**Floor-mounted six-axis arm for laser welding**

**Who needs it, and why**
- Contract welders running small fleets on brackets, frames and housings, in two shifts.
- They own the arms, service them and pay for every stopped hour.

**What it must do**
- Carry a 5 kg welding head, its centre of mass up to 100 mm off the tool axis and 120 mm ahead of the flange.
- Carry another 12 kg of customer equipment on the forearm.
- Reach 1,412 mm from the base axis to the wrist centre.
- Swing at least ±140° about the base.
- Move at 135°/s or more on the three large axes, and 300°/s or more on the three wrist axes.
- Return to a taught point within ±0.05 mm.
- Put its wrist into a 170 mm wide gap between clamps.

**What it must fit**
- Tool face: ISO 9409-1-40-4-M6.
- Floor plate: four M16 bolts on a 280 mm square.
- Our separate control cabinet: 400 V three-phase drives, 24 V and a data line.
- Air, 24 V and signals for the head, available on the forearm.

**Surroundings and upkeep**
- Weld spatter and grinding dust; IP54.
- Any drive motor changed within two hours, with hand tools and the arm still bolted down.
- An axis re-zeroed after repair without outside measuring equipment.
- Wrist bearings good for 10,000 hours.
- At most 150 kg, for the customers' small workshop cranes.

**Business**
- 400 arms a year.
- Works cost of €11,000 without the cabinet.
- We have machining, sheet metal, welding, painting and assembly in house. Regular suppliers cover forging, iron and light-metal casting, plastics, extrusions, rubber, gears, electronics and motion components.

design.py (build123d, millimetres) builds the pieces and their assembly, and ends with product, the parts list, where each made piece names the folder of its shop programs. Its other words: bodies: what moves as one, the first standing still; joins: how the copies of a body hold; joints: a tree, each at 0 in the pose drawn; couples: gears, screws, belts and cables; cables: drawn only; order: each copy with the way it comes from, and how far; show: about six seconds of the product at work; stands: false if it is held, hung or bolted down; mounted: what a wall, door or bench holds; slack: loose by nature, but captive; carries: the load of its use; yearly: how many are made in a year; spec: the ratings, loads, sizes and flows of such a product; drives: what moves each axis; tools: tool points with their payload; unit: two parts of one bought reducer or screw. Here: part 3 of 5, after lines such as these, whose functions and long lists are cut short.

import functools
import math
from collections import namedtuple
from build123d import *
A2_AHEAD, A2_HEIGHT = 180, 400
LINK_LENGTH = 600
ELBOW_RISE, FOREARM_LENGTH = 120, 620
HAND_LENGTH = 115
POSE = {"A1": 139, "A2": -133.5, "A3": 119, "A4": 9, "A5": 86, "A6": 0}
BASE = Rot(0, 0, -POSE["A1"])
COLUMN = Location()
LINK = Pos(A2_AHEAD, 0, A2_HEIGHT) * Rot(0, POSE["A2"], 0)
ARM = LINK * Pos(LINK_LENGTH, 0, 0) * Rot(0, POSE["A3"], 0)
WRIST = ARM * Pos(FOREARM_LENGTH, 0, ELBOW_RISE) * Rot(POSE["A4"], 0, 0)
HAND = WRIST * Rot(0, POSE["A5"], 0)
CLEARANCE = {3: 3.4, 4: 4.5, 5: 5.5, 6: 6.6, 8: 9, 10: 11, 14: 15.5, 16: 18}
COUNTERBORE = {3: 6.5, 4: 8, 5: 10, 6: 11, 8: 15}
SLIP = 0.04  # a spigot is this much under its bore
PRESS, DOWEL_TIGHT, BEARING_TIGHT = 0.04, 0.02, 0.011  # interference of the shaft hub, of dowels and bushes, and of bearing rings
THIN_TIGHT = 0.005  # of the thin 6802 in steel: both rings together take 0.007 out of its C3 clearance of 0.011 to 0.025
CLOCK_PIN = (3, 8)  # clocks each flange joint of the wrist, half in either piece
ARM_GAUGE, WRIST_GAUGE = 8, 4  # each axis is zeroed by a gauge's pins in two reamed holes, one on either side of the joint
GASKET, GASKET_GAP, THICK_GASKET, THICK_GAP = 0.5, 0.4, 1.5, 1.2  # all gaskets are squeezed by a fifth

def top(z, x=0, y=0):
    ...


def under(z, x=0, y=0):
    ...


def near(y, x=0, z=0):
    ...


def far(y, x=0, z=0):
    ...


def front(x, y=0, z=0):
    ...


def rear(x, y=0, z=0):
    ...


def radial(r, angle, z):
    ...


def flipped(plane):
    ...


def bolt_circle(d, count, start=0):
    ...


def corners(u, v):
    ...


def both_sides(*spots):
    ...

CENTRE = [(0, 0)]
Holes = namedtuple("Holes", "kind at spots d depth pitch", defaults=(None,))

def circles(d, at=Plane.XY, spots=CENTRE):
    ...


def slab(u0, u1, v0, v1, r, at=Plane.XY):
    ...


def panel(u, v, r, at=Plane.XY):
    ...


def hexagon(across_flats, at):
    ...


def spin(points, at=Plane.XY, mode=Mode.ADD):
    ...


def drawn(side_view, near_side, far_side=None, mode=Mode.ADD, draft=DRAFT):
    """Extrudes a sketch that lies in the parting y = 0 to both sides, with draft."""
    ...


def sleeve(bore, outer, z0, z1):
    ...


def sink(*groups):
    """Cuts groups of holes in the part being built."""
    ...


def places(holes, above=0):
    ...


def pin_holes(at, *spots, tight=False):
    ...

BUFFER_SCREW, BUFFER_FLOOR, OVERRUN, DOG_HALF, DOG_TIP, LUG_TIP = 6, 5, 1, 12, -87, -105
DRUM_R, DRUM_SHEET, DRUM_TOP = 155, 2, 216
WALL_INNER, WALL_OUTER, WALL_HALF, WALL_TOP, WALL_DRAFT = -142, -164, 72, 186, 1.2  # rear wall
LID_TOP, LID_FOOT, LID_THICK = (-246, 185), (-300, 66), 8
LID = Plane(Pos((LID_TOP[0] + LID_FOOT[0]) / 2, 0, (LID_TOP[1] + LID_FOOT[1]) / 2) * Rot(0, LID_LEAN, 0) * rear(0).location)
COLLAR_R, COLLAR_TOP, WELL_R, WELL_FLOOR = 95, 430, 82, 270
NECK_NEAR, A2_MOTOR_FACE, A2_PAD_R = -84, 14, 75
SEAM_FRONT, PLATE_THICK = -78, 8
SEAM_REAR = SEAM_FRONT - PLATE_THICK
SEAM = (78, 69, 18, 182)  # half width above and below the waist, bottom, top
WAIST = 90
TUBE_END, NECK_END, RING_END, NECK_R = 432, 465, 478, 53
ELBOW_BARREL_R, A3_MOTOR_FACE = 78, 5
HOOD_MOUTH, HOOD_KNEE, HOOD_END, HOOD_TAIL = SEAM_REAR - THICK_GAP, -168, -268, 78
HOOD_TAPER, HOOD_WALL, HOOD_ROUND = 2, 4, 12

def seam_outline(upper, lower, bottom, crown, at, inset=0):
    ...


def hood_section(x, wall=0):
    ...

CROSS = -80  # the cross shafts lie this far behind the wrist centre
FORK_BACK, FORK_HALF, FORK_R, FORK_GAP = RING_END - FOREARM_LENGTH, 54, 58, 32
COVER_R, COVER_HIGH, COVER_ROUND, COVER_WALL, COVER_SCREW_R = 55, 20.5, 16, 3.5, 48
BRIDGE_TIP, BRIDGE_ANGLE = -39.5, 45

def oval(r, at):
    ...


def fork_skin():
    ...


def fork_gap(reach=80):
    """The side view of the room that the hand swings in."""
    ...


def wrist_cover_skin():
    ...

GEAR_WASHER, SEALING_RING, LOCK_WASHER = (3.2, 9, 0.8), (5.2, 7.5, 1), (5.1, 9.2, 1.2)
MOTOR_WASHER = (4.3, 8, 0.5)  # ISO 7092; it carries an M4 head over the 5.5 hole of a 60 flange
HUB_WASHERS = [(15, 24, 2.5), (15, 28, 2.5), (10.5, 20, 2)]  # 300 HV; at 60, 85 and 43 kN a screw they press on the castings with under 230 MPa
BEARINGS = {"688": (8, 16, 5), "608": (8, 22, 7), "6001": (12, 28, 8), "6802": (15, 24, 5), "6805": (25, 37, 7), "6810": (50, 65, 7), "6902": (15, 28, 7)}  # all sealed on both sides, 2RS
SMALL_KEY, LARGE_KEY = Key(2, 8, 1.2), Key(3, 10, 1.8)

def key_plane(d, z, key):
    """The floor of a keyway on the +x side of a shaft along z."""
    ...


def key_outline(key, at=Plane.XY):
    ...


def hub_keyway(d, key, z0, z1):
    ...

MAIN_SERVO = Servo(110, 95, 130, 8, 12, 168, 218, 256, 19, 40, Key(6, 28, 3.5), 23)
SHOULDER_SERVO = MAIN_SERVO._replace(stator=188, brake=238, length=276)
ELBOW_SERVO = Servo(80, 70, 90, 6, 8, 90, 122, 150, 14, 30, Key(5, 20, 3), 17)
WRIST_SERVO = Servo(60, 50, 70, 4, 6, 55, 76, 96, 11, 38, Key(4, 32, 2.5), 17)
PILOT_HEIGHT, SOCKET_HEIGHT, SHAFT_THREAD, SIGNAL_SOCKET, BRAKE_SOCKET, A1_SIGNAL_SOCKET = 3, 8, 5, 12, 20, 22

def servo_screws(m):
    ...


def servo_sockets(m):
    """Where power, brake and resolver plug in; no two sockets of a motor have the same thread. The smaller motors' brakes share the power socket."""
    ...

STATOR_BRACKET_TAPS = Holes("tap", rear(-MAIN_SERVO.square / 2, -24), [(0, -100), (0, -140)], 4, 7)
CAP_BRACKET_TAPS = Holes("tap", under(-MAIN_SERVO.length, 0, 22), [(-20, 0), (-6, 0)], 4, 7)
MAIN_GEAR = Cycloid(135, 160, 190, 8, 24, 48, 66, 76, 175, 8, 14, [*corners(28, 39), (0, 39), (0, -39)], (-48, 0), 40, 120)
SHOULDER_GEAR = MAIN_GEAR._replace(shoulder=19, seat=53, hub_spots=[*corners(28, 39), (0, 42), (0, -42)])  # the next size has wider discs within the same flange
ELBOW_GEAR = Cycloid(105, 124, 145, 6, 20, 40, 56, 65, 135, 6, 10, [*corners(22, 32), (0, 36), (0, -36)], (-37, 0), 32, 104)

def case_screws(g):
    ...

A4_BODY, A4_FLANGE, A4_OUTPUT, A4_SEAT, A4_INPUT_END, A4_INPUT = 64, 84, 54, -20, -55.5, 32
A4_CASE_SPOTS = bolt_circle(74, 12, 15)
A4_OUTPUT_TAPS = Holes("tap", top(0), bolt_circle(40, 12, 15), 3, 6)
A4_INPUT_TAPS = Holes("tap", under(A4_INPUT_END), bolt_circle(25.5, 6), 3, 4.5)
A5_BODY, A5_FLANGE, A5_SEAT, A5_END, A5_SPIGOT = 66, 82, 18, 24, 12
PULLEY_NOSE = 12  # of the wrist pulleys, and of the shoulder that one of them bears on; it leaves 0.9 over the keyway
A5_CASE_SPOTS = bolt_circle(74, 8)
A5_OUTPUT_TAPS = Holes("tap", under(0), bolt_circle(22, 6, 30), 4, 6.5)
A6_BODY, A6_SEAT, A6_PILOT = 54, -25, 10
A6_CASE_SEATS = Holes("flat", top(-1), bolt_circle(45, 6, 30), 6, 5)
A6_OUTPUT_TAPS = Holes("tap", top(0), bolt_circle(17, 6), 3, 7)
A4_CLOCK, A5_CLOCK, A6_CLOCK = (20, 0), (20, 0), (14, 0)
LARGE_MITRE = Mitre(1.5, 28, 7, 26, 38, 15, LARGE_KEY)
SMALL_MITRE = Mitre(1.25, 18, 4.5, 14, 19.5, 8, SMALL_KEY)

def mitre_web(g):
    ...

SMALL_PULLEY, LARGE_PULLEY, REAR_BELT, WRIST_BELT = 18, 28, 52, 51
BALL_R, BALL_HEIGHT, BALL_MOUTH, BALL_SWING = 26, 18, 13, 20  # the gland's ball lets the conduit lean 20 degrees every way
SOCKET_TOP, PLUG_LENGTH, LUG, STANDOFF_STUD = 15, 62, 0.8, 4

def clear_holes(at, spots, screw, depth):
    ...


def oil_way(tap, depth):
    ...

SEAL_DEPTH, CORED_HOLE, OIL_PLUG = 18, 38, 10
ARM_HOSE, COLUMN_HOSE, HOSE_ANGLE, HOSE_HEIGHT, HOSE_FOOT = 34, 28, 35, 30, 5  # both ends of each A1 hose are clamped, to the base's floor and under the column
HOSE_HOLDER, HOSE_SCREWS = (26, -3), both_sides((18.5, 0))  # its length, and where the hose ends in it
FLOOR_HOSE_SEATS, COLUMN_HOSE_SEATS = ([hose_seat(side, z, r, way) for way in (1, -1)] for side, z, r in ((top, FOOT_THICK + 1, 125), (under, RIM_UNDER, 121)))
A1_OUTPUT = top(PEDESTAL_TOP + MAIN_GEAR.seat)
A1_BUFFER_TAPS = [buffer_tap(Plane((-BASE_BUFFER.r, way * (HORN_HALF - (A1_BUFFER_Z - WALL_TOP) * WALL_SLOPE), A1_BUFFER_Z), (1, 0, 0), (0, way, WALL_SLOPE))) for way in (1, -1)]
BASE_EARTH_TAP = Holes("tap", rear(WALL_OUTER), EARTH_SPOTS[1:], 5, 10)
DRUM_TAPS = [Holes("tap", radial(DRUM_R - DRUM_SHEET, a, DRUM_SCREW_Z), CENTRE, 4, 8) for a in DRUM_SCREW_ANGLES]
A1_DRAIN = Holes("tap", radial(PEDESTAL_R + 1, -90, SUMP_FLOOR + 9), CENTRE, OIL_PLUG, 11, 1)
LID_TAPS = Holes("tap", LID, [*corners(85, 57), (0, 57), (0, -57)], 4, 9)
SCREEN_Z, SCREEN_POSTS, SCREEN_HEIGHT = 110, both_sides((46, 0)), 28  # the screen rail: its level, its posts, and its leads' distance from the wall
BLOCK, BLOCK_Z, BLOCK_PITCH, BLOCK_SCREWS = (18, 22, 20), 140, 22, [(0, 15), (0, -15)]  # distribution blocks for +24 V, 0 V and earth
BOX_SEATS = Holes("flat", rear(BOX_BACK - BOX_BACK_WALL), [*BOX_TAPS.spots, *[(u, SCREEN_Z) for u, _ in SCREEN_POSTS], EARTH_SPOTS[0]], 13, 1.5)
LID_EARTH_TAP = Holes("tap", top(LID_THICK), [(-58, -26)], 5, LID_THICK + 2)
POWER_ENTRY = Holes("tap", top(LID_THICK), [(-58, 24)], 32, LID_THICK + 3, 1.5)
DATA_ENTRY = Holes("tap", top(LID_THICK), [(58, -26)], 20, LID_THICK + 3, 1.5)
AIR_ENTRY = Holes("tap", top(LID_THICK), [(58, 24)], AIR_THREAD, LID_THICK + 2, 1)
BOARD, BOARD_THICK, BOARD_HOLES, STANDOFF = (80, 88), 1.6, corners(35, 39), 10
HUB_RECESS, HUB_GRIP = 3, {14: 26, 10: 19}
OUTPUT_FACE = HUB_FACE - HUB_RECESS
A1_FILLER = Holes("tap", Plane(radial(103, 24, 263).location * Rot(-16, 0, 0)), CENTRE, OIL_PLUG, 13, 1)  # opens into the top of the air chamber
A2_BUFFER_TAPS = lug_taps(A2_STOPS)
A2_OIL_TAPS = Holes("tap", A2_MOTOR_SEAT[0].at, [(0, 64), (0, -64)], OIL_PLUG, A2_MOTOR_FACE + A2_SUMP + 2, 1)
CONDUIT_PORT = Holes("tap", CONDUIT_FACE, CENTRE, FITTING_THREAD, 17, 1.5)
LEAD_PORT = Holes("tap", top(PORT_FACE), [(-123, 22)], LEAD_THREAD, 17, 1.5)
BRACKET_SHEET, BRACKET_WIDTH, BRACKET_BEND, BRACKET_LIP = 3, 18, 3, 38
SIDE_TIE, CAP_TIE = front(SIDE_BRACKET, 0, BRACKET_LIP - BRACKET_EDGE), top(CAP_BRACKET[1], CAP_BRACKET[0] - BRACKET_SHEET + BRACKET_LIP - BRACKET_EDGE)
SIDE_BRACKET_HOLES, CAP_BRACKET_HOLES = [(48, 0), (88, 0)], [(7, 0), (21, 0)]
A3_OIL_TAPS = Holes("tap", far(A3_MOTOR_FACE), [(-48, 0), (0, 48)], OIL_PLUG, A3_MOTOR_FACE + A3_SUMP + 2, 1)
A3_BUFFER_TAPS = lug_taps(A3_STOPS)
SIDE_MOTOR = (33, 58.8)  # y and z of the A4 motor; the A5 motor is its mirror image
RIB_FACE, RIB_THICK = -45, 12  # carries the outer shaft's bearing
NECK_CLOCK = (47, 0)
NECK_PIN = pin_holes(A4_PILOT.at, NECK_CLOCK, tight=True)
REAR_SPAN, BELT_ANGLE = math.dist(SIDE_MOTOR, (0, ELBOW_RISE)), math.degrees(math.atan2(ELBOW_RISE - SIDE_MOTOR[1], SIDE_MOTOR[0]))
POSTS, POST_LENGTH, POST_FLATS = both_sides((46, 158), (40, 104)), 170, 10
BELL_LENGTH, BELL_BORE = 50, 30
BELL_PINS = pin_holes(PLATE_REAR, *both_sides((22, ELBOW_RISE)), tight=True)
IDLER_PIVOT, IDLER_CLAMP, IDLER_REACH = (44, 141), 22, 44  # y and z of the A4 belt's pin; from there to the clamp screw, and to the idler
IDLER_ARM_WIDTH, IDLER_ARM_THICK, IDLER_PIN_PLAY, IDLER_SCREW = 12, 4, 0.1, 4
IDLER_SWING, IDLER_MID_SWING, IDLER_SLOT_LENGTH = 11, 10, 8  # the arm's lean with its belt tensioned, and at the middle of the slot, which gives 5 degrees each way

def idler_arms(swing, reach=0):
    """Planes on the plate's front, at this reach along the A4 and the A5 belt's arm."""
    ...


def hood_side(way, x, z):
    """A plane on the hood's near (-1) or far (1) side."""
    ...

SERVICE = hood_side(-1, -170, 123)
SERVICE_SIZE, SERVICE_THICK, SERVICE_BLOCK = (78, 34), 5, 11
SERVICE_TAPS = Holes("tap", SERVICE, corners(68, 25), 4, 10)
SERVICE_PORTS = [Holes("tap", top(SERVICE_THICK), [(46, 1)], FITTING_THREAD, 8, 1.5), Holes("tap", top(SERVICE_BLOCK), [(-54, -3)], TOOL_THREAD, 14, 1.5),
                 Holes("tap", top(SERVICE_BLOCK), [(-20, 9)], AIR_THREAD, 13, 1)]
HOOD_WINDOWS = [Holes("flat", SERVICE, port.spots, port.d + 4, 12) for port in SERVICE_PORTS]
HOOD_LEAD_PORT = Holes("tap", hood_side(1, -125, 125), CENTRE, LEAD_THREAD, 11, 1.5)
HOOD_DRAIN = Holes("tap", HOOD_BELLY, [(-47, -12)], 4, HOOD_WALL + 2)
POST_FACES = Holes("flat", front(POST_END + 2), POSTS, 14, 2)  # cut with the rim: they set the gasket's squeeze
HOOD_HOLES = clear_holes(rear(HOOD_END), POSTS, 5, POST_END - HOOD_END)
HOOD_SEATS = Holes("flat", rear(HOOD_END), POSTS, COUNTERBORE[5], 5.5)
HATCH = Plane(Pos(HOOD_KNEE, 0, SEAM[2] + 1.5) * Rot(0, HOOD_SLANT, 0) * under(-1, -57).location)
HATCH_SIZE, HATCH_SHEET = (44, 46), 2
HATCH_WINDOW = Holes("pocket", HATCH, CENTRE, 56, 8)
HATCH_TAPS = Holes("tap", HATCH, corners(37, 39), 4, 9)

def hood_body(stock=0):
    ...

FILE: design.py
def hood_room():
    with BuildPart() as room:
        loft([hood_section(x, HOOD_WALL) for x in (HOOD_MOUTH + 3, HOOD_KNEE + 2, HOOD_END + 2)], ruled=True)
        split(bisect_by=front(HOOD_END + HOOD_WALL))
        fillet(room.faces().sort_by(Axis.X)[0].edges(), HOOD_ROUND - HOOD_WALL)  # the wall keeps its thickness round the rear edge
        split(bisect_by=flipped(HATCH.offset(-7)))
        for way in (1, -1):  # thicker sides, for the threads
            split(bisect_by=flipped(hood_side(way, HOOD_KNEE, WAIST).offset(-6.5)))
        extrude(circles(20, front(HOOD_END), POSTS), POST_FACES.at.origin.X - HOOD_END, taper=5, mode=Mode.SUBTRACT)
    return room.part


def make_hood():
    with BuildPart() as hood:
        add(hood_body())
        add(hood_room(), mode=Mode.SUBTRACT)
        sink(SERVICE_TAPS, *HOOD_WINDOWS, HOOD_LEAD_PORT, HOOD_DRAIN, POST_FACES, HOOD_HOLES, HOOD_SEATS, HATCH_TAPS, HATCH_WINDOW)
    return hood.part


def make_hood_gasket():
    with BuildPart() as gasket:
        extrude(seam_outline(*SEAM, top(0)), THICK_GASKET)
        extrude(seam_outline(*SEAM, top(0), HOOD_WALL), THICK_GASKET, mode=Mode.SUBTRACT)
    return gasket.part

def make_hatch_gasket():
    with BuildPart() as gasket:
        extrude(panel(*HATCH_SIZE, 6), GASKET)
        sink(clear_holes(top(GASKET), HATCH_TAPS.spots, 4, GASKET), HATCH_WINDOW._replace(at=top(GASKET)))
    return gasket.part


def make_service_gasket():
    u, v = (size - 3 for size in SERVICE_SIZE)
    with BuildPart() as gasket:
        extrude(slab(-u, u, -v, v, 4), THICK_GASKET)
        sink(clear_holes(top(THICK_GASKET), SERVICE_TAPS.spots, 4, THICK_GASKET), *[window._replace(at=top(THICK_GASKET)) for window in HOOD_WINDOWS])
    return gasket.part


def make_hatch():
    with BuildPart() as hatch:
        extrude(panel(*HATCH_SIZE, 6), HATCH_SHEET)
        sink(clear_holes(top(HATCH_SHEET), HATCH_TAPS.spots, 4, HATCH_SHEET))
    return hatch.part


SERVICE_STEP, SERVICE_CORNER, SERVICE_CHAMFER = (-75, 0, -32, 32), 7, 2.5
SERVICE_EDGE = 1.5
SERVICE_SEATS = [Holes("flat", top(z), [(u, v) for u, v in SERVICE_TAPS.spots if u * way > 0], COUNTERBORE[4], z - 3) for way, z in ((1, SERVICE_THICK), (-1, SERVICE_BLOCK))]
SERVICE_HOLES = clear_holes(top(3), SERVICE_TAPS.spots, 4, 3)


def make_service_plate():
    with BuildPart() as plate:
        extrude(slab(-SERVICE_SIZE[0], SERVICE_SIZE[0], -SERVICE_SIZE[1], SERVICE_SIZE[1], SERVICE_CORNER), SERVICE_THICK)
        chamfer(plate.faces().sort_by(Axis.Z)[-1].edges(), SERVICE_EDGE)
        extrude(slab(*SERVICE_STEP, SERVICE_CORNER), SERVICE_BLOCK)
        chamfer(plate.faces().sort_by(Axis.Z)[-1].edges(), SERVICE_CHAMFER)
        sink(*SERVICE_PORTS, *SERVICE_SEATS, SERVICE_HOLES)
    return plate.part


# ---- Turned pieces: outside and inside as steps (diameter, from, to) along z
Turned = namedtuple("Turned", "outside inside", defaults=((),))
EDGE = 0.3  # broken edge on turned pieces


def stepped(steps, way):
    """The points of a stepped outside (way 1) or bore (way -1), with its exposed edges broken. A cone joins two steps that lie apart."""
    points = []
    for k, (d, z0, z1) in enumerate(steps):
        free = [not 0 <= i < len(steps) or way * (d - steps[i][0]) > 4 * EDGE and z in steps[i][1:] for i, z in ((k - 1, z0), (k + 1, z1))]
        points += [(d / 2 - way * EDGE, z0), (d / 2, z0 + EDGE)] if free[0] else [(d / 2, z0)]
        points += [(d / 2, z1 - EDGE), (d / 2 - way * EDGE, z1)] if free[1] else [(d / 2, z1)]
    return points


def turn(piece):
    bore = stepped(piece.inside, -1) or [(0, piece.outside[0][1]), (0, piece.outside[-1][2])]
    spin(stepped(piece.outside, 1) + bore[::-1])


def wrist_gauge(at):
    return Holes("ream", at, CENTRE, WRIST_GAUGE, 5)


# On the A4 line, z is the distance from the elbow
A4_FACE = NECK_END - 1
APEX = FOREARM_LENGTH + CROSS
NOSE_END = APEX - LARGE_MITRE.back
A4_SEAL, FORK_SPIGOT = (70, 90, 10), 60
NECK = Turned([(2 * NECK_R, TUBE_END, NECK_END)], [(A4_BODY, TUBE_END, A4_FACE + A4_SEAT), (A4_FLANGE + 1, A4_FACE + A4_SEAT, NECK_END - A4_SEAL[2]), (A4_SEAL[1], NECK_END - A4_SEAL[2], NECK_END)])
NECK_HOLES = clear_holes(top(A4_FACE + A4_SEAT), A4_CASE_SPOTS, 3, 12)
NECK_TAPS = [Holes("tap", radial(NECK_R, 180 + a, TUBE_END + 7), CENTRE, 4, 7) for a in (-16, 16)]  # for the user's hose holder
NECK_GAUGE, RING_GAUGE = (wrist_gauge(radial(NECK_R, 0, z)) for z in (NECK_END - 16, RING_END - 6))
NECK_PIN_HOLE = pin_holes(under(TUBE_END), NECK_CLOCK)
RING = Turned([(A4_SEAL[0], NECK_END - A4_SEAL[2], NECK_END + 0.5), (2 * NECK_R, NECK_END + 0.5, RING_END), (FORK_SPIGOT - SLIP, RING_END, RING_END + 3), (32, RING_END + 3, NOSE_END)],
              [(A4_BODY + 1, NECK_END - A4_SEAL[2], A4_FACE - 3), (A4_OUTPUT, A4_FACE - 3, A4_FACE), (21, A4_FACE, NOSE_END - 5), (BEARINGS["6802"][1] - THIN_TIGHT, NOSE_END - 5, NOSE_END)])
RING_SEATS = Holes("flat", top(RING_END + 3), A4_OUTPUT_TAPS.spots, COUNTERBORE[3], 10)
RING_HOLES = clear_holes(RING_SEATS.at.offset(-RING_SEATS.depth), RING_SEATS.spots, 3, 7)
FORK_TAPS = Holes("tap", top(RING_END), [*corners(16, 40), (0, 43), (0, -43)], 5, 12)
FORK_CLOCK = 43
RING_PINS = [pin_holes(under(A4_FACE), A4_CLOCK, tight=True), pin_holes(top(RING_END), (-FORK_CLOCK, 0), tight=True)]
HUB_SEAT, HUB_NOSE = A4_FACE + A4_INPUT_END, 20
# The hub is pressed into the tube up to its flange, and stays there. Four screws outside the tube hold it to the adapter, which is screwed to the wave generator.
HUB_FLANGE, HUB_JOINT, HUB_SHOULDER, HUB_TIP = 48, HUB_SEAT - 10, HUB_SEAT - 14, HUB_SEAT - 37
INPUT_ADAPTER = Turned([(HUB_FLANGE, HUB_JOINT, HUB_SEAT + 3)], [(A4_INPUT, HUB_JOINT, HUB_SEAT - 4), (18, HUB_SEAT - 4, HUB_SEAT), (A4_INPUT, HUB_SEAT, HUB_SEAT + 3)])
ADAPTER_HOLES = clear_holes(under(HUB_SEAT - 4), A4_INPUT_TAPS.spots, 3, 4)
ADAPTER_TAPS = Holes("tap", under(HUB_JOINT), bolt_circle(40, 4, 45), 3, 9)
SHAFT_HUB = Turned([(HUB_NOSE + PRESS, HUB_TIP, HUB_SHOULDER), (HUB_FLANGE, HUB_SHOULDER, HUB_JOINT), (A4_INPUT - SLIP, HUB_JOINT, HUB_JOINT + 2.5)], [(16.6, HUB_TIP, HUB_JOINT + 2.5)])
HUB_RELIEF = (HUB_NOSE - 0.4, HUB_SHOULDER - 2, HUB_SHOULDER)  # for the grinding wheel
SHAFT_HUB_HOLES = clear_holes(top(HUB_JOINT), ADAPTER_TAPS.spots, 3, 4)
PULLEY_FACE, PULLEY_RIM = 10, 1.5
A4_TEETH, A5_TEETH = -58, -74.5  # where the rear pulleys' teeth begin
A5_SHOULDER = A5_TEETH + PULLEY_FACE + PULLEY_RIM
Circlip = namedtuple("Circlip", "shaft groove width thick high")  # DIN 471
CIRCLIP, ROD_CIRCLIP = Circlip(25, 23.9, 1.3, 1.2, 3), Circlip(8, 7.6, 0.9, 0.8, 1.5)
# Oil-filled bronze bushes carry the rod in the A5 tube at two places, and that tube in the A4 tube; both are hardened and ground.
# Rod and tube together first whirl at about 9900 rpm; the rod turns at 6008 at most, the tube at 3200.
ROD_BUSH, TUBE_BUSH, BUSH_PLAY, BUSH_DEPTH = (8, 10, 10), (16, HUB_NOSE, 16), 0.03, 110
TUBE_BUSH_SEAT, A5_ENDS = HUB_TIP - TUBE_BUSH[2] - 2, (SEAM_FRONT - 6, NOSE_END + 12)
ROD_BUSH_SEATS = (A5_ENDS[0] + BUSH_DEPTH, A5_ENDS[1] - BUSH_DEPTH)
Shaft = namedtuple("Shaft", "outside inside keyways")  # keyways: (diameter, middle, key)
A4_SHAFT = Shaft([(25, A4_TEETH - 3.5, RIB_FACE + 7), (26, RIB_FACE + 7, HUB_SHOULDER)], [(19, A4_TEETH - 3.5, TUBE_BUSH_SEAT), (HUB_NOSE, TUBE_BUSH_SEAT, HUB_SHOULDER)], [(25, A4_TEETH + 6.5, LARGE_KEY)])
A5_SHAFT = Shaft([(15, A5_ENDS[0], A5_SHOULDER), (16, A5_SHOULDER, NOSE_END - 5), (15 + THIN_TIGHT, NOSE_END - 5, A5_ENDS[1])],
                 [(ROD_BUSH[1], A5_ENDS[0], ROD_BUSH_SEATS[0]), (9, *ROD_BUSH_SEATS), (ROD_BUSH[1], ROD_BUSH_SEATS[1], A5_ENDS[1])], [(15, A5_TEETH + 4, LARGE_KEY), (15, NOSE_END + 6, LARGE_KEY)])
ROD_BEARING = APEX - SMALL_MITRE.back - 5
GEAR_END = 9.6  # from the apex: just inside a small mitre gear, which a screw and washer clamp to its shoulder
GEAR_TAP, ROD_TAP = (Holes("tap", at, CENTRE, 3, 6.5) for at in (under(GEAR_END), top(APEX - GEAR_END)))
COUPLING = (SEAM_REAR - 30, SEAM_REAR - 11.5, SEAM_REAR - 0.5)
A6_SHAFT = Shaft([(8, COUPLING[1] + 0.5, APEX - GEAR_END)], [], [(8, SEAM_REAR - 6, SMALL_KEY), (8, APEX - 14.5, SMALL_KEY)])

# In the wrist, z is the distance from a mitre pair's apex
_, CROSS_SEAT, CROSS_WIDTH = BEARINGS["608"]
A5_BEARING, A6_BEARING, OUTER_BEARING = 39, 26, FORK_HALF - CROSS_WIDTH  # under 100 N of belt pull the outer ones last 13000 h (A5) and 29000 h (A6) at top speed
WRIST_TEETH = FORK_HALF + 3.5
PULLEY_KEY, SHAFT_END = FORK_HALF + 6.5, WRIST_TEETH + PULLEY_FACE - 0.3
SHAFT_END_TAP = Holes("tap", top(SHAFT_END), CENTRE, 3, 8)
A5_CROSS_SHAFT = Shaft([(15, 25.5, LARGE_MITRE.back), (17, LARGE_MITRE.back, A5_BEARING), (8, A5_BEARING, SHAFT_END)], [], [(15, 32, LARGE_KEY), (8, PULLEY_KEY, SMALL_KEY)])
A6_CROSS_SHAFT = Shaft([(8, GEAR_END, SMALL_MITRE.back), (12, SMALL_MITRE.back, A6_BEARING), (8, A6_BEARING, SHAFT_END)], [], [(8, 14.5, SMALL_KEY), (8, PULLEY_KEY, SMALL_KEY)])
A6_INPUT_SHAFT = Shaft([(8, GEAR_END, SMALL_MITRE.back), (12, SMALL_MITRE.back, 32), (15, 32, 60.9), (12, 60.9, 69), (8, 69, 84)], [], [(8, 14.5, SMALL_KEY), (8, 78.5, SMALL_KEY)])
A5_SEATS, A6_SEATS = ([(CROSS_SEAT - BEARING_TIGHT, z, z + CROSS_WIDTH), (20, z + CROSS_WIDTH, OUTER_BEARING), (CROSS_SEAT - BEARING_TIGHT, OUTER_BEARING, FORK_HALF)] for z in (A5_BEARING, A6_BEARING))
BEARING_SPACER = Turned([(12, *A6_SEATS[1][1:])], [(8.2, *A6_SEATS[1][1:])])  # takes the pulley screw's force past the balls
SPACER_RING = (8, 14, OUTER_BEARING - A5_SEATS[1][1])  # does so on the A5 shaft
CARTRIDGE_D, CARTRIDGE_FLANGE = 46, 62
CARTRIDGE_HUB, CARTRIDGE_FACE = 30, FORK_HALF - 0.5  # the flange lies below the cheek's face, so that the eccentric's foot swings over it
CARTRIDGE = Turned([(CARTRIDGE_D - SLIP, A5_BEARING, FORK_HALF - 4), (CARTRIDGE_FLANGE, FORK_HALF - 4, CARTRIDGE_FACE), (CARTRIDGE_HUB, CARTRIDGE_FACE, FORK_HALF)], A5_SEATS)
LONG_CARTRIDGE = Turned([(CARTRIDGE_HUB, A6_BEARING, A5_BEARING), *CARTRIDGE.outside], A6_SEATS)
CARTRIDGE_HOLES = clear_holes(top(CARTRIDGE_FACE), bolt_circle(54, 4), 3, 4)
HAND_HALF, HAND_R, HAND_BORE, HAND_NOSE, CHEEK_BEARING = 30, 34, 32, 72, 40
A5_SEAL, A5_SEAL_SEAT, SEAL_LEAD = (50, 62, 5), FORK_GAP + 2.5, (46, 5.5)  # the seal bears on a shoulder; a 20 degree cone, from this diameter over this length, leads the trunnion through its lip
TRUNNION = Turned([(HAND_BORE - SLIP, A6_BEARING, HAND_HALF), (SEAL_LEAD[0], HAND_HALF, HAND_HALF + 0.5), (50, HAND_HALF + 0.5 + SEAL_LEAD[1], CHEEK_BEARING + 7.3),
                   (54, CHEEK_BEARING + 7.3, 49), (30, 49, FORK_HALF)], A6_SEATS)
TRUNNION_HOLES = clear_holes(top(49), bolt_circle(40, 4, 45), 3, 19)
WRIST_PULLEY = Turned([(PULLEY_NOSE, FORK_HALF, WRIST_TEETH - PULLEY_RIM), (32, WRIST_TEETH - PULLEY_RIM, WRIST_TEETH), (27.5, WRIST_TEETH, WRIST_TEETH + PULLEY_FACE)], [(8, FORK_HALF, WRIST_TEETH + PULLEY_FACE)])
PULLEY_CAP = 1.5
# An idler on an eccentric presses on each wrist belt's back. With the throw turned outward the belt lies slack; turning it by the cross shaft's side tensions the belt
THROW, ECCENTRIC_FOOT, ECCENTRIC_FLATS = 3.5, 5, 16
ECCENTRIC_PIVOT, ECCENTRIC_TURN = (-46, 16), 87  # its screw's place on the cheek, and its angle with the belt tensioned
ECCENTRIC = Turned([(19, 0, ECCENTRIC_FOOT), (15 + BEARING_TIGHT, ECCENTRIC_FOOT, 12.1)])
ECCENTRIC_HOLE = clear_holes(top(ECCENTRIC.outside[1][2]), [(0, -THROW)], 5, ECCENTRIC.outside[1][2])
# A rear idler is a 6902 pressed onto a stud, whose foot brings it to the middle of its belt
IDLER_FEET = [teeth + (PULLEY_FACE - BEARINGS["6902"][2]) / 2 - SEAM_FRONT - IDLER_ARM_THICK for teeth in (A4_TEETH, A5_TEETH)]
IDLER_SHOULDER, IDLER_JOURNAL, IDLER_NOSE, IDLER_WASHER = 18, 7.6, 9, (4.3, 9, 0.8)
IDLER_STUD_SCREWS, IDLER_THREAD = (30, 12), 3.4  # their lengths, and how far they enter the arm


def idler_stud_sizes(foot, screw):
    end, grip = foot + IDLER_JOURNAL, screw - IDLER_THREAD
    nose = [(IDLER_NOSE, end, grip)] if grip - end > EDGE else []
    return Turned([(IDLER_SHOULDER, 0, foot), (BEARINGS["6902"][0] + BEARING_TIGHT, foot, end), *nose])


A4_IDLER_STUD, A5_IDLER_STUD = map(idler_stud_sizes, IDLER_FEET, IDLER_STUD_SCREWS)

# The rear pulleys have their teeth from z = 0 to PULLEY_FACE, and their rim below
MOTOR_PULLEY = Turned([(22, -8, -PULLEY_RIM), (32, -PULLEY_RIM, 0), (27.5, 0, PULLEY_FACE)], [(WRIST_SERVO.shaft, -8, PULLEY_FACE)])
PULLEY_SET_TAP = Holes("tap", rear(-11, 0, -4.8), CENTRE, 3, 7)
A4_PULLEY = Turned([(27.5, -3, -PULLEY_RIM), (48, -PULLEY_RIM, 0), (43.4, 0, PULLEY_FACE)], [(25, -3, PULLEY_FACE)])  # the nose bears on the 6805's inner ring, and the keyway cuts right through it
A5_PULLEY = Turned([(48, -PULLEY_RIM, 0), (43.4, 0, PULLEY_FACE), (17.6, PULLEY_FACE, PULLEY_FACE + 3.1)], [(15, -PULLEY_RIM, PULLEY_FACE + 3.1)])
GROOVE_WIDTH, GROOVE_DEPTH = 3.2, 2.2

# Tool flange: ISO 9409-1-40-4-M6
A6_FACE = HAND_NOSE - A6_SEAT
FLANGE = Turned([(A6_PILOT - SLIP, A6_FACE - 2.5, A6_FACE), (52, A6_FACE, A6_FACE + 4), (50, A6_FACE + 4, HAND_LENGTH)], [(5, A6_FACE - 2.5, HAND_LENGTH - 6), (25, HAND_LENGTH - 6, HAND_LENGTH)])
FLANGE_GROOVE = (44, A6_FACE + 4, A6_FACE + 7)
FLANGE_SEATS = Holes("flat", top(HAND_LENGTH - 6), A6_OUTPUT_TAPS.spots, 6, 6)
FLANGE_HOLES = [FLANGE_SEATS, clear_holes(top(HAND_LENGTH - 12), A6_OUTPUT_TAPS.spots, 3, 6), Holes("tap", top(HAND_LENGTH), bolt_circle(40, 4, 45), 6, 7), Holes("ream", top(HAND_LENGTH), [(0, 20)], 6, 7)]
FLANGE_PIN, FLANGE_GAUGE = pin_holes(under(A6_FACE), A6_CLOCK, tight=True), wrist_gauge(radial(25, 0, HAND_LENGTH - 6))


def make_wrist_neck():
    with BuildPart() as neck:
        turn(NECK)
        sink(NECK_HOLES, *NECK_TAPS, NECK_GAUGE, NECK_PIN_HOLE)
    return neck.part


def make_wrist_ring():
    with BuildPart() as ring:
        turn(RING)
        sink(RING_SEATS, RING_HOLES, FORK_TAPS, RING_GAUGE, *RING_PINS)
    return ring.part


def make_input_adapter():
    with BuildPart() as adapter:
        turn(INPUT_ADAPTER)
        sink(ADAPTER_HOLES, ADAPTER_TAPS)
    return adapter.part


def make_shaft_hub():
    with BuildPart() as hub:
        turn(SHAFT_HUB)
        spin(sleeve(HUB_RELIEF[0], HUB_NOSE + 1, *HUB_RELIEF[1:]), mode=Mode.SUBTRACT)
        sink(SHAFT_HUB_HOLES)
    return hub.part


def keyed_shaft(sizes, *holes):
    with BuildPart() as shaft:
        turn(sizes)
        for d, z, key in sizes.keyways:
            extrude(key_outline(key, key_plane(d, z, key)), key.width, mode=Mode.SUBTRACT)
        sink(*holes)
    return shaft.part


def circlip_groove(clip, z):
    spin(sleeve(clip.groove, clip.shaft + 1, z - clip.width, z), mode=Mode.SUBTRACT)


def make_a4_shaft():
    with BuildPart() as shaft:
        add(keyed_shaft(A4_SHAFT))
        circlip_groove(CIRCLIP, A4_TEETH)
    return shaft.part


def make_a5_shaft():
    return keyed_shaft(A5_SHAFT)


def make_a6_shaft():
    with BuildPart() as shaft:
        add(keyed_shaft(A6_SHAFT, ROD_TAP))
        circlip_groove(ROD_CIRCLIP, ROD_BEARING)
    return shaft.part


def make_a5_cross_shaft():
    return keyed_shaft(A5_CROSS_SHAFT, SHAFT_END_TAP)


def make_a6_cross_shaft():
    return keyed_shaft(A6_CROSS_SHAFT, SHAFT_END_TAP, GEAR_TAP)


def make_a6_input_shaft():
    return keyed_shaft(A6_INPUT_SHAFT, GEAR_TAP)


def make_circlip(clip):
    with BuildPart() as ring:
        with BuildSketch():
            with Locations((0, clip.high / 5)):
                Circle(clip.groove / 2 + 0.8 * clip.high)
            Circle(clip.groove / 2, mode=Mode.SUBTRACT)
            Rectangle(clip.shaft / 6, clip.shaft, align=(Align.CENTER, Align.MAX), mode=Mode.SUBTRACT)
        extrude(amount=clip.thick)
    return ring.part


def make_bush(bore, outer, length):
    with BuildPart() as bush:
        turn(Turned([(outer + DOWEL_TIGHT, 0, length)], [(bore + BUSH_PLAY, 0, length)]))
    return bush.part


COUPLING_TAP = Holes("tap", rear(-11, 0, COUPLING[0] + 8), CENTRE, 3, 5.5)


def make_coupling():
    with BuildPart() as coupling:
        turn(Turned([(22, COUPLING[0], COUPLING[1] - 3), (18, COUPLING[1] - 3, COUPLING[1] + 3), (22, COUPLING[1] + 3, COUPLING[2])], [(WRIST_SERVO.shaft, *COUPLING[:2]), (8, *COUPLING[1:])]))
        hub_keyway(WRIST_SERVO.shaft, WRIST_SERVO.key, *COUPLING[:2])
        hub_keyway(8, SMALL_KEY, *COUPLING[1:])
        sink(COUPLING_TAP)
    return coupling.part


def pulley(sizes, teeth, key, start=0, *holes):
    (bore, z0, z1), = sizes.inside
    root = next(d for d, z, _ in sizes.outside if z == start) / 2 - GROOVE_DEPTH
    with BuildPart() as wheel:
        turn(sizes)
        with BuildSketch(top(start)):
            with PolarLocations(root + 4, teeth):
                SlotOverall(8, GROOVE_WIDTH)
        extrude(amount=PULLEY_FACE, mode=Mode.SUBTRACT)
        hub_keyway(bore, key, z0, z1)
        sink(*holes)
    return wheel.part


def make_motor_pulley():
    return pulley(MOTOR_PULLEY, SMALL_PULLEY, WRIST_SERVO.key, 0, PULLEY_SET_TAP)


def make_a4_pulley():
    return pulley(A4_PULLEY, LARGE_PULLEY, LARGE_KEY)


def make_a5_pulley():
    return pulley(A5_PULLEY, LARGE_PULLEY, LARGE_KEY)


def make_wrist_pulley():
    return pulley(WRIST_PULLEY, SMALL_PULLEY, SMALL_KEY, WRIST_TEETH)


def make_pulley_cap():
    with BuildPart() as cap:
        spin(sleeve(CLEARANCE[3], 32, 0, PULLEY_CAP))
    return cap.part


def make_bearing_spacer():
    with BuildPart() as spacer:
        turn(BEARING_SPACER)
    return spacer.part


def make_eccentric():
    with BuildPart() as eccentric:
        turn(ECCENTRIC)
        extrude(hexagon(ECCENTRIC_FLATS, top(0)), 20, mode=Mode.INTERSECT)
        sink(ECCENTRIC_HOLE)
    return eccentric.part


def idler_stud(sizes):
    length = sizes.outside[-1][2]
    with BuildPart() as axle:
        turn(sizes)
        sink(clear_holes(top(length), CENTRE, IDLER_SCREW, length))
    return axle.part


def make_a4_idler_stud():
    return idler_stud(A4_IDLER_STUD)


def make_a5_idler_stud():
    return idler_stud(A5_IDLER_STUD)


def cartridge(sizes):
    with BuildPart() as housing:
        turn(sizes)
        sink(CARTRIDGE_HOLES)
    return housing.part


def make_bearing_cartridge():
    return cartridge(CARTRIDGE)


def make_long_cartridge():
    return cartridge(LONG_CARTRIDGE)


def make_trunnion():
    with BuildPart() as trunnion:
        turn(TRUNNION)
        sink(TRUNNION_HOLES)
    return trunnion.part


def make_tool_flange():
    with BuildPart() as flange:
        turn(FLANGE)
        spin(sleeve(FLANGE_GROOVE[0], 60, *FLANGE_GROOVE[1:]), mode=Mode.SUBTRACT)
        sink(*FLANGE_HOLES, FLANGE_PIN, FLANGE_GAUGE)
    return flange.part


# ---- Fork, covers and tilt housing
COVER_SPOTS = [(COVER_SCREW_R, 0), (CROSS - COVER_SCREW_R, 0), *[(x, side * COVER_SCREW_R) for x in (0, CROSS) for side in (1, -1)]]
COVER_SEATS = Holes("flat", top(COVER_HIGH), COVER_SPOTS, COUNTERBORE[4], COVER_HIGH - 12)
COVER_HOLES = clear_holes(under(0), COVER_SPOTS, 4, 13)
COVER_RELIEFS = Holes("flat", under(COVER_HIGH - COVER_WALL - 2), [(0, 0), (CROSS, 0)], 16, 2.6)  # machined from the joint face, over the pulley screws
FORK_CAVITY, CAVITY_END = 54, CROSS + 19
FORK_PILOT = Holes("seat", rear(FORK_BACK), CENTRE, FORK_SPIGOT, 4)
FORK_HOLES = clear_holes(rear(FORK_BACK), FORK_TAPS.spots, 5, 11)
FORK_SEATS = Holes("flat", front(FORK_BACK + 76), FORK_TAPS.spots, COUNTERBORE[5], 66)
FORK_PIN_HOLE = pin_holes(rear(FORK_BACK), (FORK_CLOCK, 0))
FORK_GAUGE = wrist_gauge(under(1.5 - FORK_R, 0, FORK_GAP + 6))
# The tilt housing's nose meets these pads just past A5's limits, five degrees before it could reach the bridge
WRIST_PAD, WRIST_PAD_SUNK, WRIST_PAD_OUT = (16, 8), 3, 34
PAD_SEATS = [Holes("flat", Plane(Pos(BRIDGE_TIP, 0) * Rot(0, way * (BRIDGE_ANGLE - 90), 0) * front(0, 0, way * WRIST_PAD_OUT).location), CENTRE, WRIST_PAD[0], WRIST_PAD_SUNK) for way in (1, -1)]
# The mitre gears run in semi-fluid synthetic grease, NLGI 00, between sealed bearings and sealant on the spigots. Each plug is turned up to fill, down to drain
FORK_FILLER_LEAN = 27
FORK_FILLER_FACE = Holes("flat", Plane(Pos(CROSS, 32) * Rot(0, FORK_FILLER_LEAN, 0) * under(-FORK_R - 6).location), CENTRE, 13, 10)  # spot face
FORK_FILLER = Holes("tap", FORK_FILLER_FACE.at.offset(-FORK_FILLER_FACE.depth), CENTRE, OIL_PLUG, 11, 1)
FORK_FILLER_WAY = oil_way(FORK_FILLER, 33)


def cheek_holes(side):
    """What both cheeks have: the cartridge's recess, bore and threads, and threads for the cover and the eccentric."""
    floor = side((FORK_HALF - 4) * side(0).z_dir.Y, CROSS)
    return [Holes("pocket", floor.offset(4), CENTRE, CARTRIDGE_FLANGE + 1, 4), Holes("seat", floor, CENTRE, CARTRIDGE_D, 38), Holes("tap", floor, CARTRIDGE_HOLES.spots, 3, 8),
            *[Holes("tap", side(FORK_HALF * side(0).z_dir.Y), spots, d, 10) for spots, d in ((COVER_SPOTS, 4), ([ECCENTRIC_PIVOT], 5))]]


FAR_CHEEK = [*cheek_holes(far), Holes("pocket", far(FORK_HALF), CENTRE, A5_FLANGE + 1, A5_END - A5_SEAT), Holes("seat", far(HAND_HALF + A5_SEAT), CENTRE, A5_BODY, A5_SEAT),
             Holes("tap", far(HAND_HALF + A5_SEAT), A5_CASE_SPOTS, 3, 8)]
NEAR_CHEEK = [*cheek_holes(near), Holes("seat", near(-FORK_HALF), CENTRE, BEARINGS["6810"][1] - BEARING_TIGHT, FORK_HALF - CHEEK_BEARING), Holes("seat", near(-CHEEK_BEARING), CENTRE, A5_SEAL[1], CHEEK_BEARING - A5_SEAL_SEAT)]


def fork_rooms(prints=0):
    """The gap between the cheeks, and the chamber of the mitre gears."""
    with BuildPart() as gap:
        extrude(fork_gap(), FORK_GAP, both=True)
        fillet(gap.edges().filter_by(Plane.XZ), 3)
        extrude(circles(A5_SEAL[1] - 6, near(0)), FORK_HALF + 1 + prints, both=True)
    with BuildPart() as chamber:
        spin([(0, FORK_BACK - 1 - prints), (FORK_CAVITY / 2, FORK_BACK - 1 - prints), (FORK_CAVITY / 2, CAVITY_END, 26), (0, CAVITY_END)], front(0))
        extrude(circles(CARTRIDGE_D - 6, near(0, CROSS)), FORK_HALF + 1 + prints, both=True)
    return [gap.part, chamber.part]


def make_wrist_fork():
    with BuildPart() as fork:
        add(fork_skin())
        add(fork_rooms(), mode=Mode.SUBTRACT)
        sink(FORK_PILOT, FORK_HOLES, FORK_SEATS, FORK_PIN_HOLE, FORK_GAUGE, FORK_FILLER_FACE, FORK_FILLER, FORK_FILLER_WAY, *PAD_SEATS, *FAR_CHEEK, *NEAR_CHEEK)
    return fork.part


def make_wrist_pad():
    with BuildPart() as pad:
        spin([(0, 0), (WRIST_PAD[0] / 2 - 0.05, 0), (WRIST_PAD[0] / 2 - 0.05, WRIST_PAD[1], 1), (0, WRIST_PAD[1])])
    return pad.part


def wrist_cover_room():
    with BuildPart() as room:
        extrude(oval(COVER_R - COVER_WALL, top(-3)), COVER_HIGH - COVER_WALL + 3, taper=12)
        fillet(room.faces().sort_by(Axis.Z)[-1].edges(), COVER_ROUND - COVER_WALL)
        extrude(circles(13, top(-4), COVER_SPOTS), COVER_HIGH + 4, taper=-3, mode=Mode.SUBTRACT)
    return room.part


def make_wrist_cover():
    with BuildPart() as cover:
        add(wrist_cover_skin())
        add(wrist_cover_room(), mode=Mode.SUBTRACT)
        sink(COVER_SEATS, COVER_HOLES, COVER_RELIEFS)
    return cover.part


def make_cover_gasket():
    with BuildPart() as gasket:
        extrude(oval(COVER_R - 0.3, top(0)), GASKET)
        extrude(oval(COVER_R - 4.5, top(0)), GASKET, mode=Mode.SUBTRACT)
        extrude(circles(12, top(0), COVER_SPOTS), GASKET)
        sink(clear_holes(top(GASKET), COVER_SPOTS, 4, GASKET))
    return gasket.part


HAND_PIN = pin_holes(far(HAND_HALF), A5_CLOCK, tight=True)
HAND_GAUGES = [wrist_gauge(under(-HAND_R - 0.5, 0, 22)), wrist_gauge(far(A6_BODY / 2, 54))]
HAND_FILLER = Holes("tap", rear(-HAND_R - 0.5), CENTRE, OIL_PLUG, 11, 1)
HAND_FILLER_WAY = oil_way(HAND_FILLER, 21)
HAND_NEAR = [Holes("seat", near(-HAND_HALF), CENTRE, HAND_BORE, 50), Holes("tap", near(-HAND_HALF), TRUNNION_HOLES.spots, 3, 8)]
HAND_FAR = [Holes("ream", far(HAND_HALF), CENTRE, A5_SPIGOT, 14), clear_holes(far(HAND_HALF), A5_OUTPUT_TAPS.spots, 4, 13), HAND_PIN]
HAND_FRONT = [Holes("seat", front(HAND_NOSE), CENTRE, BEARINGS["6001"][1] - BEARING_TIGHT, HAND_NOSE - 24), Holes("pocket", front(24), CENTRE, 25, 16), Holes("tap", front(HAND_NOSE), A6_CASE_SEATS.spots, 3, 8)]


def hand_body():
    with BuildPart() as housing:
        drawn(circles(2 * HAND_R + 1, near(0)), HAND_HALF)
        extrude(circles(A6_BODY, front(0)), HAND_NOSE)
    return housing.part


def make_tilt_housing():
    with BuildPart() as housing:
        add(hand_body())
        sink(*HAND_NEAR, *HAND_FAR, *HAND_FRONT, *HAND_GAUGES, HAND_FILLER, HAND_FILLER_WAY)
    return housing.part


# ---- Where the units sit
def on(frame, plane, turn=0):
    return frame * plane.location * Rot(0, 0, turn)


def along(place, z):
    return place * Pos(0, 0, z)


def facing_back(place, z=0):
    return place * Pos(0, 0, z) * Rot(180, 0, 0)


def pattern(place, spots, z=0):
    return [place * Pos(u, v, z) for u, v in spots]


def over(frame, holes, height=0):
    return [frame * place for place in places(holes, height)]


def down_in(frame, holes):
    return over(frame, holes, -holes.depth)


LID_AT = on(BASE, LID.offset(GASKET_GAP))
BOARD_AT = facing_back(LID_AT, -STANDOFF)
EARTHS = [down_in(BASE, BOX_SEATS)[-1], *over(BASE, BASE_EARTH_TAP), facing_back(over(LID_AT, LID_EARTH_TAP)[0], -LID_THICK)]  # box, base frame and lid, each on bare metal
SCREEN_AT = on(BASE, rear(BOX_SEATS.at.origin.X + BOX_SEATS.depth, 0, SCREEN_Z))
BLOCKS = [on(BASE, rear(BOX_SEATS.at.origin.X, k * BLOCK_PITCH, BLOCK_Z)) for k in (-1, 0, 1)]  # +24 V, 0 V, earth
WALL_AT = on(BASE, rear(WALL_OUTER))
HOSE_HOLDERS = [[on(BASE, lower), on(COLUMN, upper)] for lower, upper in zip(FLOOR_HOSE_SEATS, COLUMN_HOSE_SEATS)]  # of the arm's hose, and of the column's
(POWER_AT,), (DATA_AT,), (AIR_AT,) = (over(LID_AT, entry) for entry in (POWER_ENTRY, DATA_ENTRY, AIR_ENTRY))

# The three main axes: reducer case, carrier and motor
CASES = [on(BASE, A1_OUTPUT), on(COLUMN, near(OUTPUT_FACE, A2_AHEAD, A2_HEIGHT)), on(ARM, near(OUTPUT_FACE))]
CARRIERS = [on(COLUMN, A1_OUTPUT), on(LINK, near(OUTPUT_FACE)), on(LINK, near(OUTPUT_FACE, LINK_LENGTH))]
MOTOR_SEATS = [on(COLUMN, under(WELL_FLOOR)), on(COLUMN, near(A2_MOTOR_FACE, A2_AHEAD, A2_HEIGHT)), on(ARM, near(A3_MOTOR_FACE), 180)]
MOTORS = [along(MOTOR_SEATS[0], -GASKET_GAP), *MOTOR_SEATS[1:]]  # the upright A1 motor stands on a gasket

GEARS, SERVOS = [MAIN_GEAR, SHOULDER_GEAR, ELBOW_GEAR], [MAIN_SERVO, SHOULDER_SERVO, ELBOW_SERVO]
GEAR_WEBS = [along(place, m.reach + 6) for place, m in zip(MOTORS, SERVOS)]
BUFFERS = [[on(frame, tap.at) for tap in taps] for frame, taps in ((BASE, A1_BUFFER_TAPS), (COLUMN, A2_BUFFER_TAPS), (ARM, A3_BUFFER_TAPS))]
HUB_SEATS = [pattern(place, g.hub_spots, HUB_GRIP[g.hub_screw] - washer[2]) for place, g, washer in zip(CARRIERS, GEARS, HUB_WASHERS)]
OIL_PLUGS = [*over(BASE, A1_DRAIN, -1), *over(COLUMN, A2_OIL_TAPS), *over(ARM, A3_OIL_TAPS), *over(WRIST, FORK_FILLER), *over(HAND, HAND_FILLER, -1)]
BREATHER_AT, = over(COLUMN, A1_FILLER, -2.5)
INPUT_REACH = [WELL_FLOOR + GASKET_GAP - A1_OUTPUT.origin.Z + MAIN_GEAR.length, A2_MOTOR_FACE - OUTPUT_FACE - SHOULDER_GEAR.tail - 1, A3_MOTOR_FACE - OUTPUT_FACE - ELBOW_GEAR.tail - 1]

# The wrist's drive train, each shaft turned so that its teeth mesh
HALF_TOOTH = 180 / LARGE_PULLEY
A4_LINE = on(ARM, front(0, 0, ELBOW_RISE))
RING_AT = A4_LINE * Rot(0, 0, POSE["A4"])
A4_SHAFT_AT, A5_SHAFT_AT = (A4_LINE * Rot(0, 0, angle + HALF_TOOTH) for angle in (180 - BELT_ANGLE, BELT_ANGLE))
A6_SHAFT_AT = RING_AT * Rot(0, 0, 180 / SMALL_MITRE.teeth)
ROTOR_LINES = [on(ARM, front(0, *SIDE_MOTOR), 180 - BELT_ANGLE), on(ARM, front(0, -SIDE_MOTOR[0], SIDE_MOTOR[1]), BELT_ANGLE), A6_SHAFT_AT]
MOTOR_FACES = [SEAM_REAR, SEAM_REAR, SEAM_REAR - BELL_LENGTH]
WRIST_MOTORS = [on(ARM, front(x, y, z)) for x, (y, z) in zip(MOTOR_FACES, [*both_sides(SIDE_MOTOR), (0, ELBOW_RISE)])]
MOTOR_WASHERS = [pattern(facing_back(motor, -WRIST_SERVO.flange), servo_screws(WRIST_SERVO)) for motor in WRIST_MOTORS]
MOTOR_PULLEYS = [along(line, z) for line, z in zip(ROTOR_LINES, (A4_TEETH, A5_TEETH))]
IDLER_ARMS, IDLER_CLAMPS, IDLER_ENDS = ([on(ARM, at) for at in idler_arms(IDLER_SWING, reach)] for reach in (0, IDLER_CLAMP, IDLER_REACH))
IDLER_STUDS = [along(place, IDLER_ARM_THICK) for place in IDLER_ENDS]
IDLER_WASHERS = [facing_back(place, -PLATE_THICK) for place in IDLER_CLAMPS]
REAR_BELTS = [along(MOTOR_PULLEYS[0], PULLEY_FACE / 2), facing_back(MOTOR_PULLEYS[1], PULLEY_FACE / 2)]
REAR_IDLER = (along(ROTOR_LINES[0], SEAM_FRONT).inverse() * IDLER_ENDS[0]).position  # from the motor's pulley
CARTRIDGES = [on(WRIST, side(0, CROSS)) for side in (far, near)]
A5_CROSS_AT, A6_CROSS_AT = CARTRIDGES[0] * Rot(0, 0, BELT_ANGLE - POSE["A4"] - 2 * HALF_TOOTH), CARTRIDGES[1]
A5_LINE, TILT_SHAFT_AT, TRUNNION_AT = on(WRIST, far(0)), on(WRIST, near(0)), on(HAND, near(0))
A6_LINE = on(HAND, front(0))
A6_INPUT_AT = A6_LINE * Rot(0, 0, 180 / SMALL_MITRE.teeth - POSE["A5"])
WRIST_PULLEYS = [A5_CROSS_AT, A5_LINE, A6_CROSS_AT, TILT_SHAFT_AT]
CHEEKS = [along(line, FORK_HALF) for line in (A5_LINE, TILT_SHAFT_AT)]
IDLERS = [cheek * Pos(ECCENTRIC_PIVOT) * Rot(0, 0, ECCENTRIC_TURN) * Pos(0, THROW) for cheek in CHEEKS]
WRIST_BELTS = [facing_back(place, WRIST_TEETH + PULLEY_FACE / 2) for place in CARTRIDGES]
WRIST_IDLER = (facing_back(CARTRIDGES[0], FORK_HALF).inverse() * IDLERS[0]).position  # from the cross shaft's pulley
LARGE_MITRES = [facing_back(A5_SHAFT_AT, APEX), A5_CROSS_AT]
SMALL_MITRES = [facing_back(A6_SHAFT_AT, APEX), A6_CROSS_AT, TILT_SHAFT_AT, A6_INPUT_AT]
GEAR_WASHERS = [facing_back(place, mitre_web(SMALL_MITRE)[1]) for place in SMALL_MITRES]
KEYED = [(A4_SHAFT_AT, A4_SHAFT), (A5_SHAFT_AT, A5_SHAFT), (A5_CROSS_AT, A5_CROSS_SHAFT), (A6_SHAFT_AT, A6_SHAFT), (A6_CROSS_AT, A6_CROSS_SHAFT), (TILT_SHAFT_AT, A6_CROSS_SHAFT), (A6_INPUT_AT, A6_INPUT_SHAFT)]
KEYS = {size: [on(place, key_plane(*way)) for place, shaft in KEYED for way in shaft.keyways if way[2] is size] for size in (LARGE_KEY, SMALL_KEY)}
*CLOCK_PINS, BELL_PIN = [(place, seat) for frame, holes, seat in ((ARM, NECK_PIN, "Forearm-1"), (RING_AT, RING_PINS[0], "Wrist ring-1"), (RING_AT, RING_PINS[1], "Wrist ring-1"), (HAND, HAND_PIN, "Tilt housing-1"),
                                                                  (A6_LINE, FLANGE_PIN, "Tool flange-1"), (ARM, BELL_PINS, "Motor plate-1")) for place in over(frame, holes, -CLOCK_PIN[1] / 2)]

# Each bearing: its place, what holds its outer ring, and its shaft
BEARING_SEATS = {
    "688": [(along(A4_LINE, ROD_BEARING), "Large mitre gear-1", "A6 shaft-1")],
    "608": [(along(place, z), housing, shaft) for place, inner, housing, shaft in ((A5_CROSS_AT, A5_BEARING, "Bearing cartridge-1", "A5 cross shaft-1"), (A6_CROSS_AT, A6_BEARING, "Long cartridge-1", "A6 cross shaft-1"),
                                                                                  (TILT_SHAFT_AT, A6_BEARING, "Trunnion-1", "A6 cross shaft-2")) for z in (inner, OUTER_BEARING)],
    "6001": [(along(A6_LINE, z), "Tilt housing-1", "A6 input shaft-1") for z in (24, 61)],
    "6802": [(along(A4_LINE, NOSE_END - 5), "Wrist ring-1", "A5 shaft-1"), (along(A4_LINE, SEAM_FRONT - 5), "Motor plate-1", "A5 shaft-1")],
    "6805": [(along(A4_LINE, RIB_FACE), "Forearm-1", "A4 shaft-1")],
    "6810": [(along(TRUNNION_AT, CHEEK_BEARING), "Wrist fork-1", "Trunnion-1")],
    "6902": [(along(place, ECCENTRIC_FOOT), None, f"Eccentric-{k}") for k, place in enumerate(IDLERS, 1)]
            + [(along(place, foot), None, f"{axis} idler stud-1") for axis, place, foot in zip(("A4", "A5"), IDLER_STUDS, IDLER_FEET)],
}

# Fittings and plugs
SERVICE_AT = on(ARM, SERVICE.offset(THICK_GAP))
(CONDUIT_GLAND_AT,), (TOOL_SOCKET_AT,), (TOOL_AIR_AT,) = (over(SERVICE_AT, port) for port in SERVICE_PORTS)
GLAND_BALL_AT = along(CONDUIT_GLAND_AT, BALL_HEIGHT) * Rot(0, 0, -33) * Rot(0, BALL_SWING - 1, 0)  # leans toward the elbow
SIDE_BRACKET_AT = over(MOTORS[0], STATOR_BRACKET_TAPS)[0] * Rot(0, 0, -90) * Pos(-SIDE_BRACKET_HOLES[0][0], 0)
CAP_BRACKET_AT = over(MOTORS[0], CAP_BRACKET_TAPS)[1] * Rot(0, 0, 180) * Pos(-CAP_BRACKET_HOLES[0][0], 0)
GROMMETS = [on(SIDE_BRACKET_AT, SIDE_TIE), on(CAP_BRACKET_AT, CAP_TIE)]
ELBOW_AT = over(COLUMN, CONDUIT_PORT)[0] * Rot(0, 0, -95)
LEAD_GLANDS = [*over(COLUMN, LEAD_PORT), *over(ARM, HOOD_LEAD_PORT)]
LONG_PLUG, MAIN_PLUG, ELBOW_PLUG, WRIST_PLUG, BRAKE_PLUG = (23, 125), (23, 40), (17, 30), (17, 28), (BRAKE_SOCKET, 40)  # thread, length
RESOLVER_PLUG, ARM_SIGNAL_PLUG, SIGNAL_PLUG = (A1_SIGNAL_SOCKET, 86), (SIGNAL_SOCKET, 30), (SIGNAL_SOCKET, 19)


def plugged(motor, m, socket, turn):
    return on(motor, servo_sockets(m)[socket].at, turn)


PLUGS = {
    LONG_PLUG: [plugged(MOTORS[0], MAIN_SERVO, "power", -15)],
    RESOLVER_PLUG: [plugged(MOTORS[0], MAIN_SERVO, "resolver", -15)],
    MAIN_PLUG: [plugged(MOTORS[1], SHOULDER_SERVO, "power", 0)],
    ELBOW_PLUG: [plugged(MOTORS[2], ELBOW_SERVO, "power", 0)],
    BRAKE_PLUG: [plugged(MOTORS[k], SERVOS[k], "brake", 0) for k in (0, 1)],
    ARM_SIGNAL_PLUG: [plugged(MOTORS[k], SERVOS[k], "resolver", 0) for k in (1, 2)],
    WRIST_PLUG: [plugged(motor, WRIST_SERVO, "power", turn) for motor, turn in zip(WRIST_MOTORS, (-45, -115, -175))],
    SIGNAL_PLUG: [plugged(motor, WRIST_SERVO, "resolver", turn) for motor, turn in zip(WRIST_MOTORS, (-55, -122, -110))],
}

# ---- Screws: size and the places of their heads. Cap screws are class 12.9; those of the earth have lock washers, and all others but the covers' get thread locker.
Screws = namedtuple("Screws", "standard d length places finish", defaults=("blackened steel",))
CAP, BUTTON, GRUB = "ISO4762", "ISO7380", "ISO4026"
ORANGE, BLACK = "#f26a10 paint", "#141414 paint"
SCREWS = {
    "Drum screw": Screws(BUTTON, 4, 8, [over(BASE, tap, DRUM_SHEET)[0] for tap in DRUM_TAPS]),
    "Box screw": Screws(CAP, 6, 20, down_in(BASE, BOX_SEATS)[:4]),
    "Earth screw": Screws(CAP, 5, 10, [along(place, LUG + LOCK_WASHER[2]) for place in EARTHS], "zinc steel"),
    "Rail screw": Screws(CAP, 4, 30, pattern(SCREEN_AT, SCREEN_POSTS, SCREEN_HEIGHT - 5), "zinc steel"),
    "Block screw": Screws(CAP, 3, 10, [place for block in BLOCKS for place in pattern(block, BLOCK_SCREWS, 3)]),
    "Holder screw": Screws(CAP, 5, 16, [place for ends in zip(*HOSE_HOLDERS) for holder in ends for place in pattern(holder, HOSE_SCREWS, HOSE_FOOT)]),
    "Lid screw": Screws(CAP, 4, 16, pattern(LID_AT, LID_TAPS.spots, LID_THICK), ORANGE),
    "Board screw": Screws(BUTTON, 3, 6, pattern(BOARD_AT, BOARD_HOLES, BOARD_THICK)),
    "Buffer screw": Screws(CAP, BUFFER_SCREW, 16, [along(place, BUFFER_FLOOR) for seats in BUFFERS for place in seats]),
    **{f"A{k + 1} case screw": Screws(CAP, g.screw, length, pattern(CASES[k], case_screws(g), -g.shoulder)) for k, (g, length) in enumerate(zip(GEARS, (40, 50, 30)))},
    **{f"A{k + 1} hub screw": Screws(CAP, g.hub_screw, length, pattern(CARRIERS[k], g.hub_spots, HUB_GRIP[g.hub_screw]), ORANGE) for k, (g, length) in enumerate(zip(GEARS, (45, 45, 35)))},
    **{f"A{k + 1} motor screw": Screws(CAP, m.screw, length, pattern(facing_back(place, -m.flange), servo_screws(m)))
       for k, (place, m, length) in enumerate(zip(MOTORS, SERVOS, (25, 25, 20)))},
    **{f"A{k + 4} motor screw": Screws(CAP, WRIST_SERVO.screw, length, [along(place, MOTOR_WASHER[2]) for place in seats]) for k, (seats, length) in enumerate(zip(MOTOR_WASHERS, (14, 14, 65)))},
    "Input gear screw": Screws(CAP, SHAFT_THREAD, 16, [along(place, SEALING_RING[2]) for place in GEAR_WEBS]),
    "Bracket screw": Screws(BUTTON, 4, 8, [place for taps in (STATOR_BRACKET_TAPS, CAP_BRACKET_TAPS) for place in over(MOTORS[0], taps, BRACKET_SHEET)]),
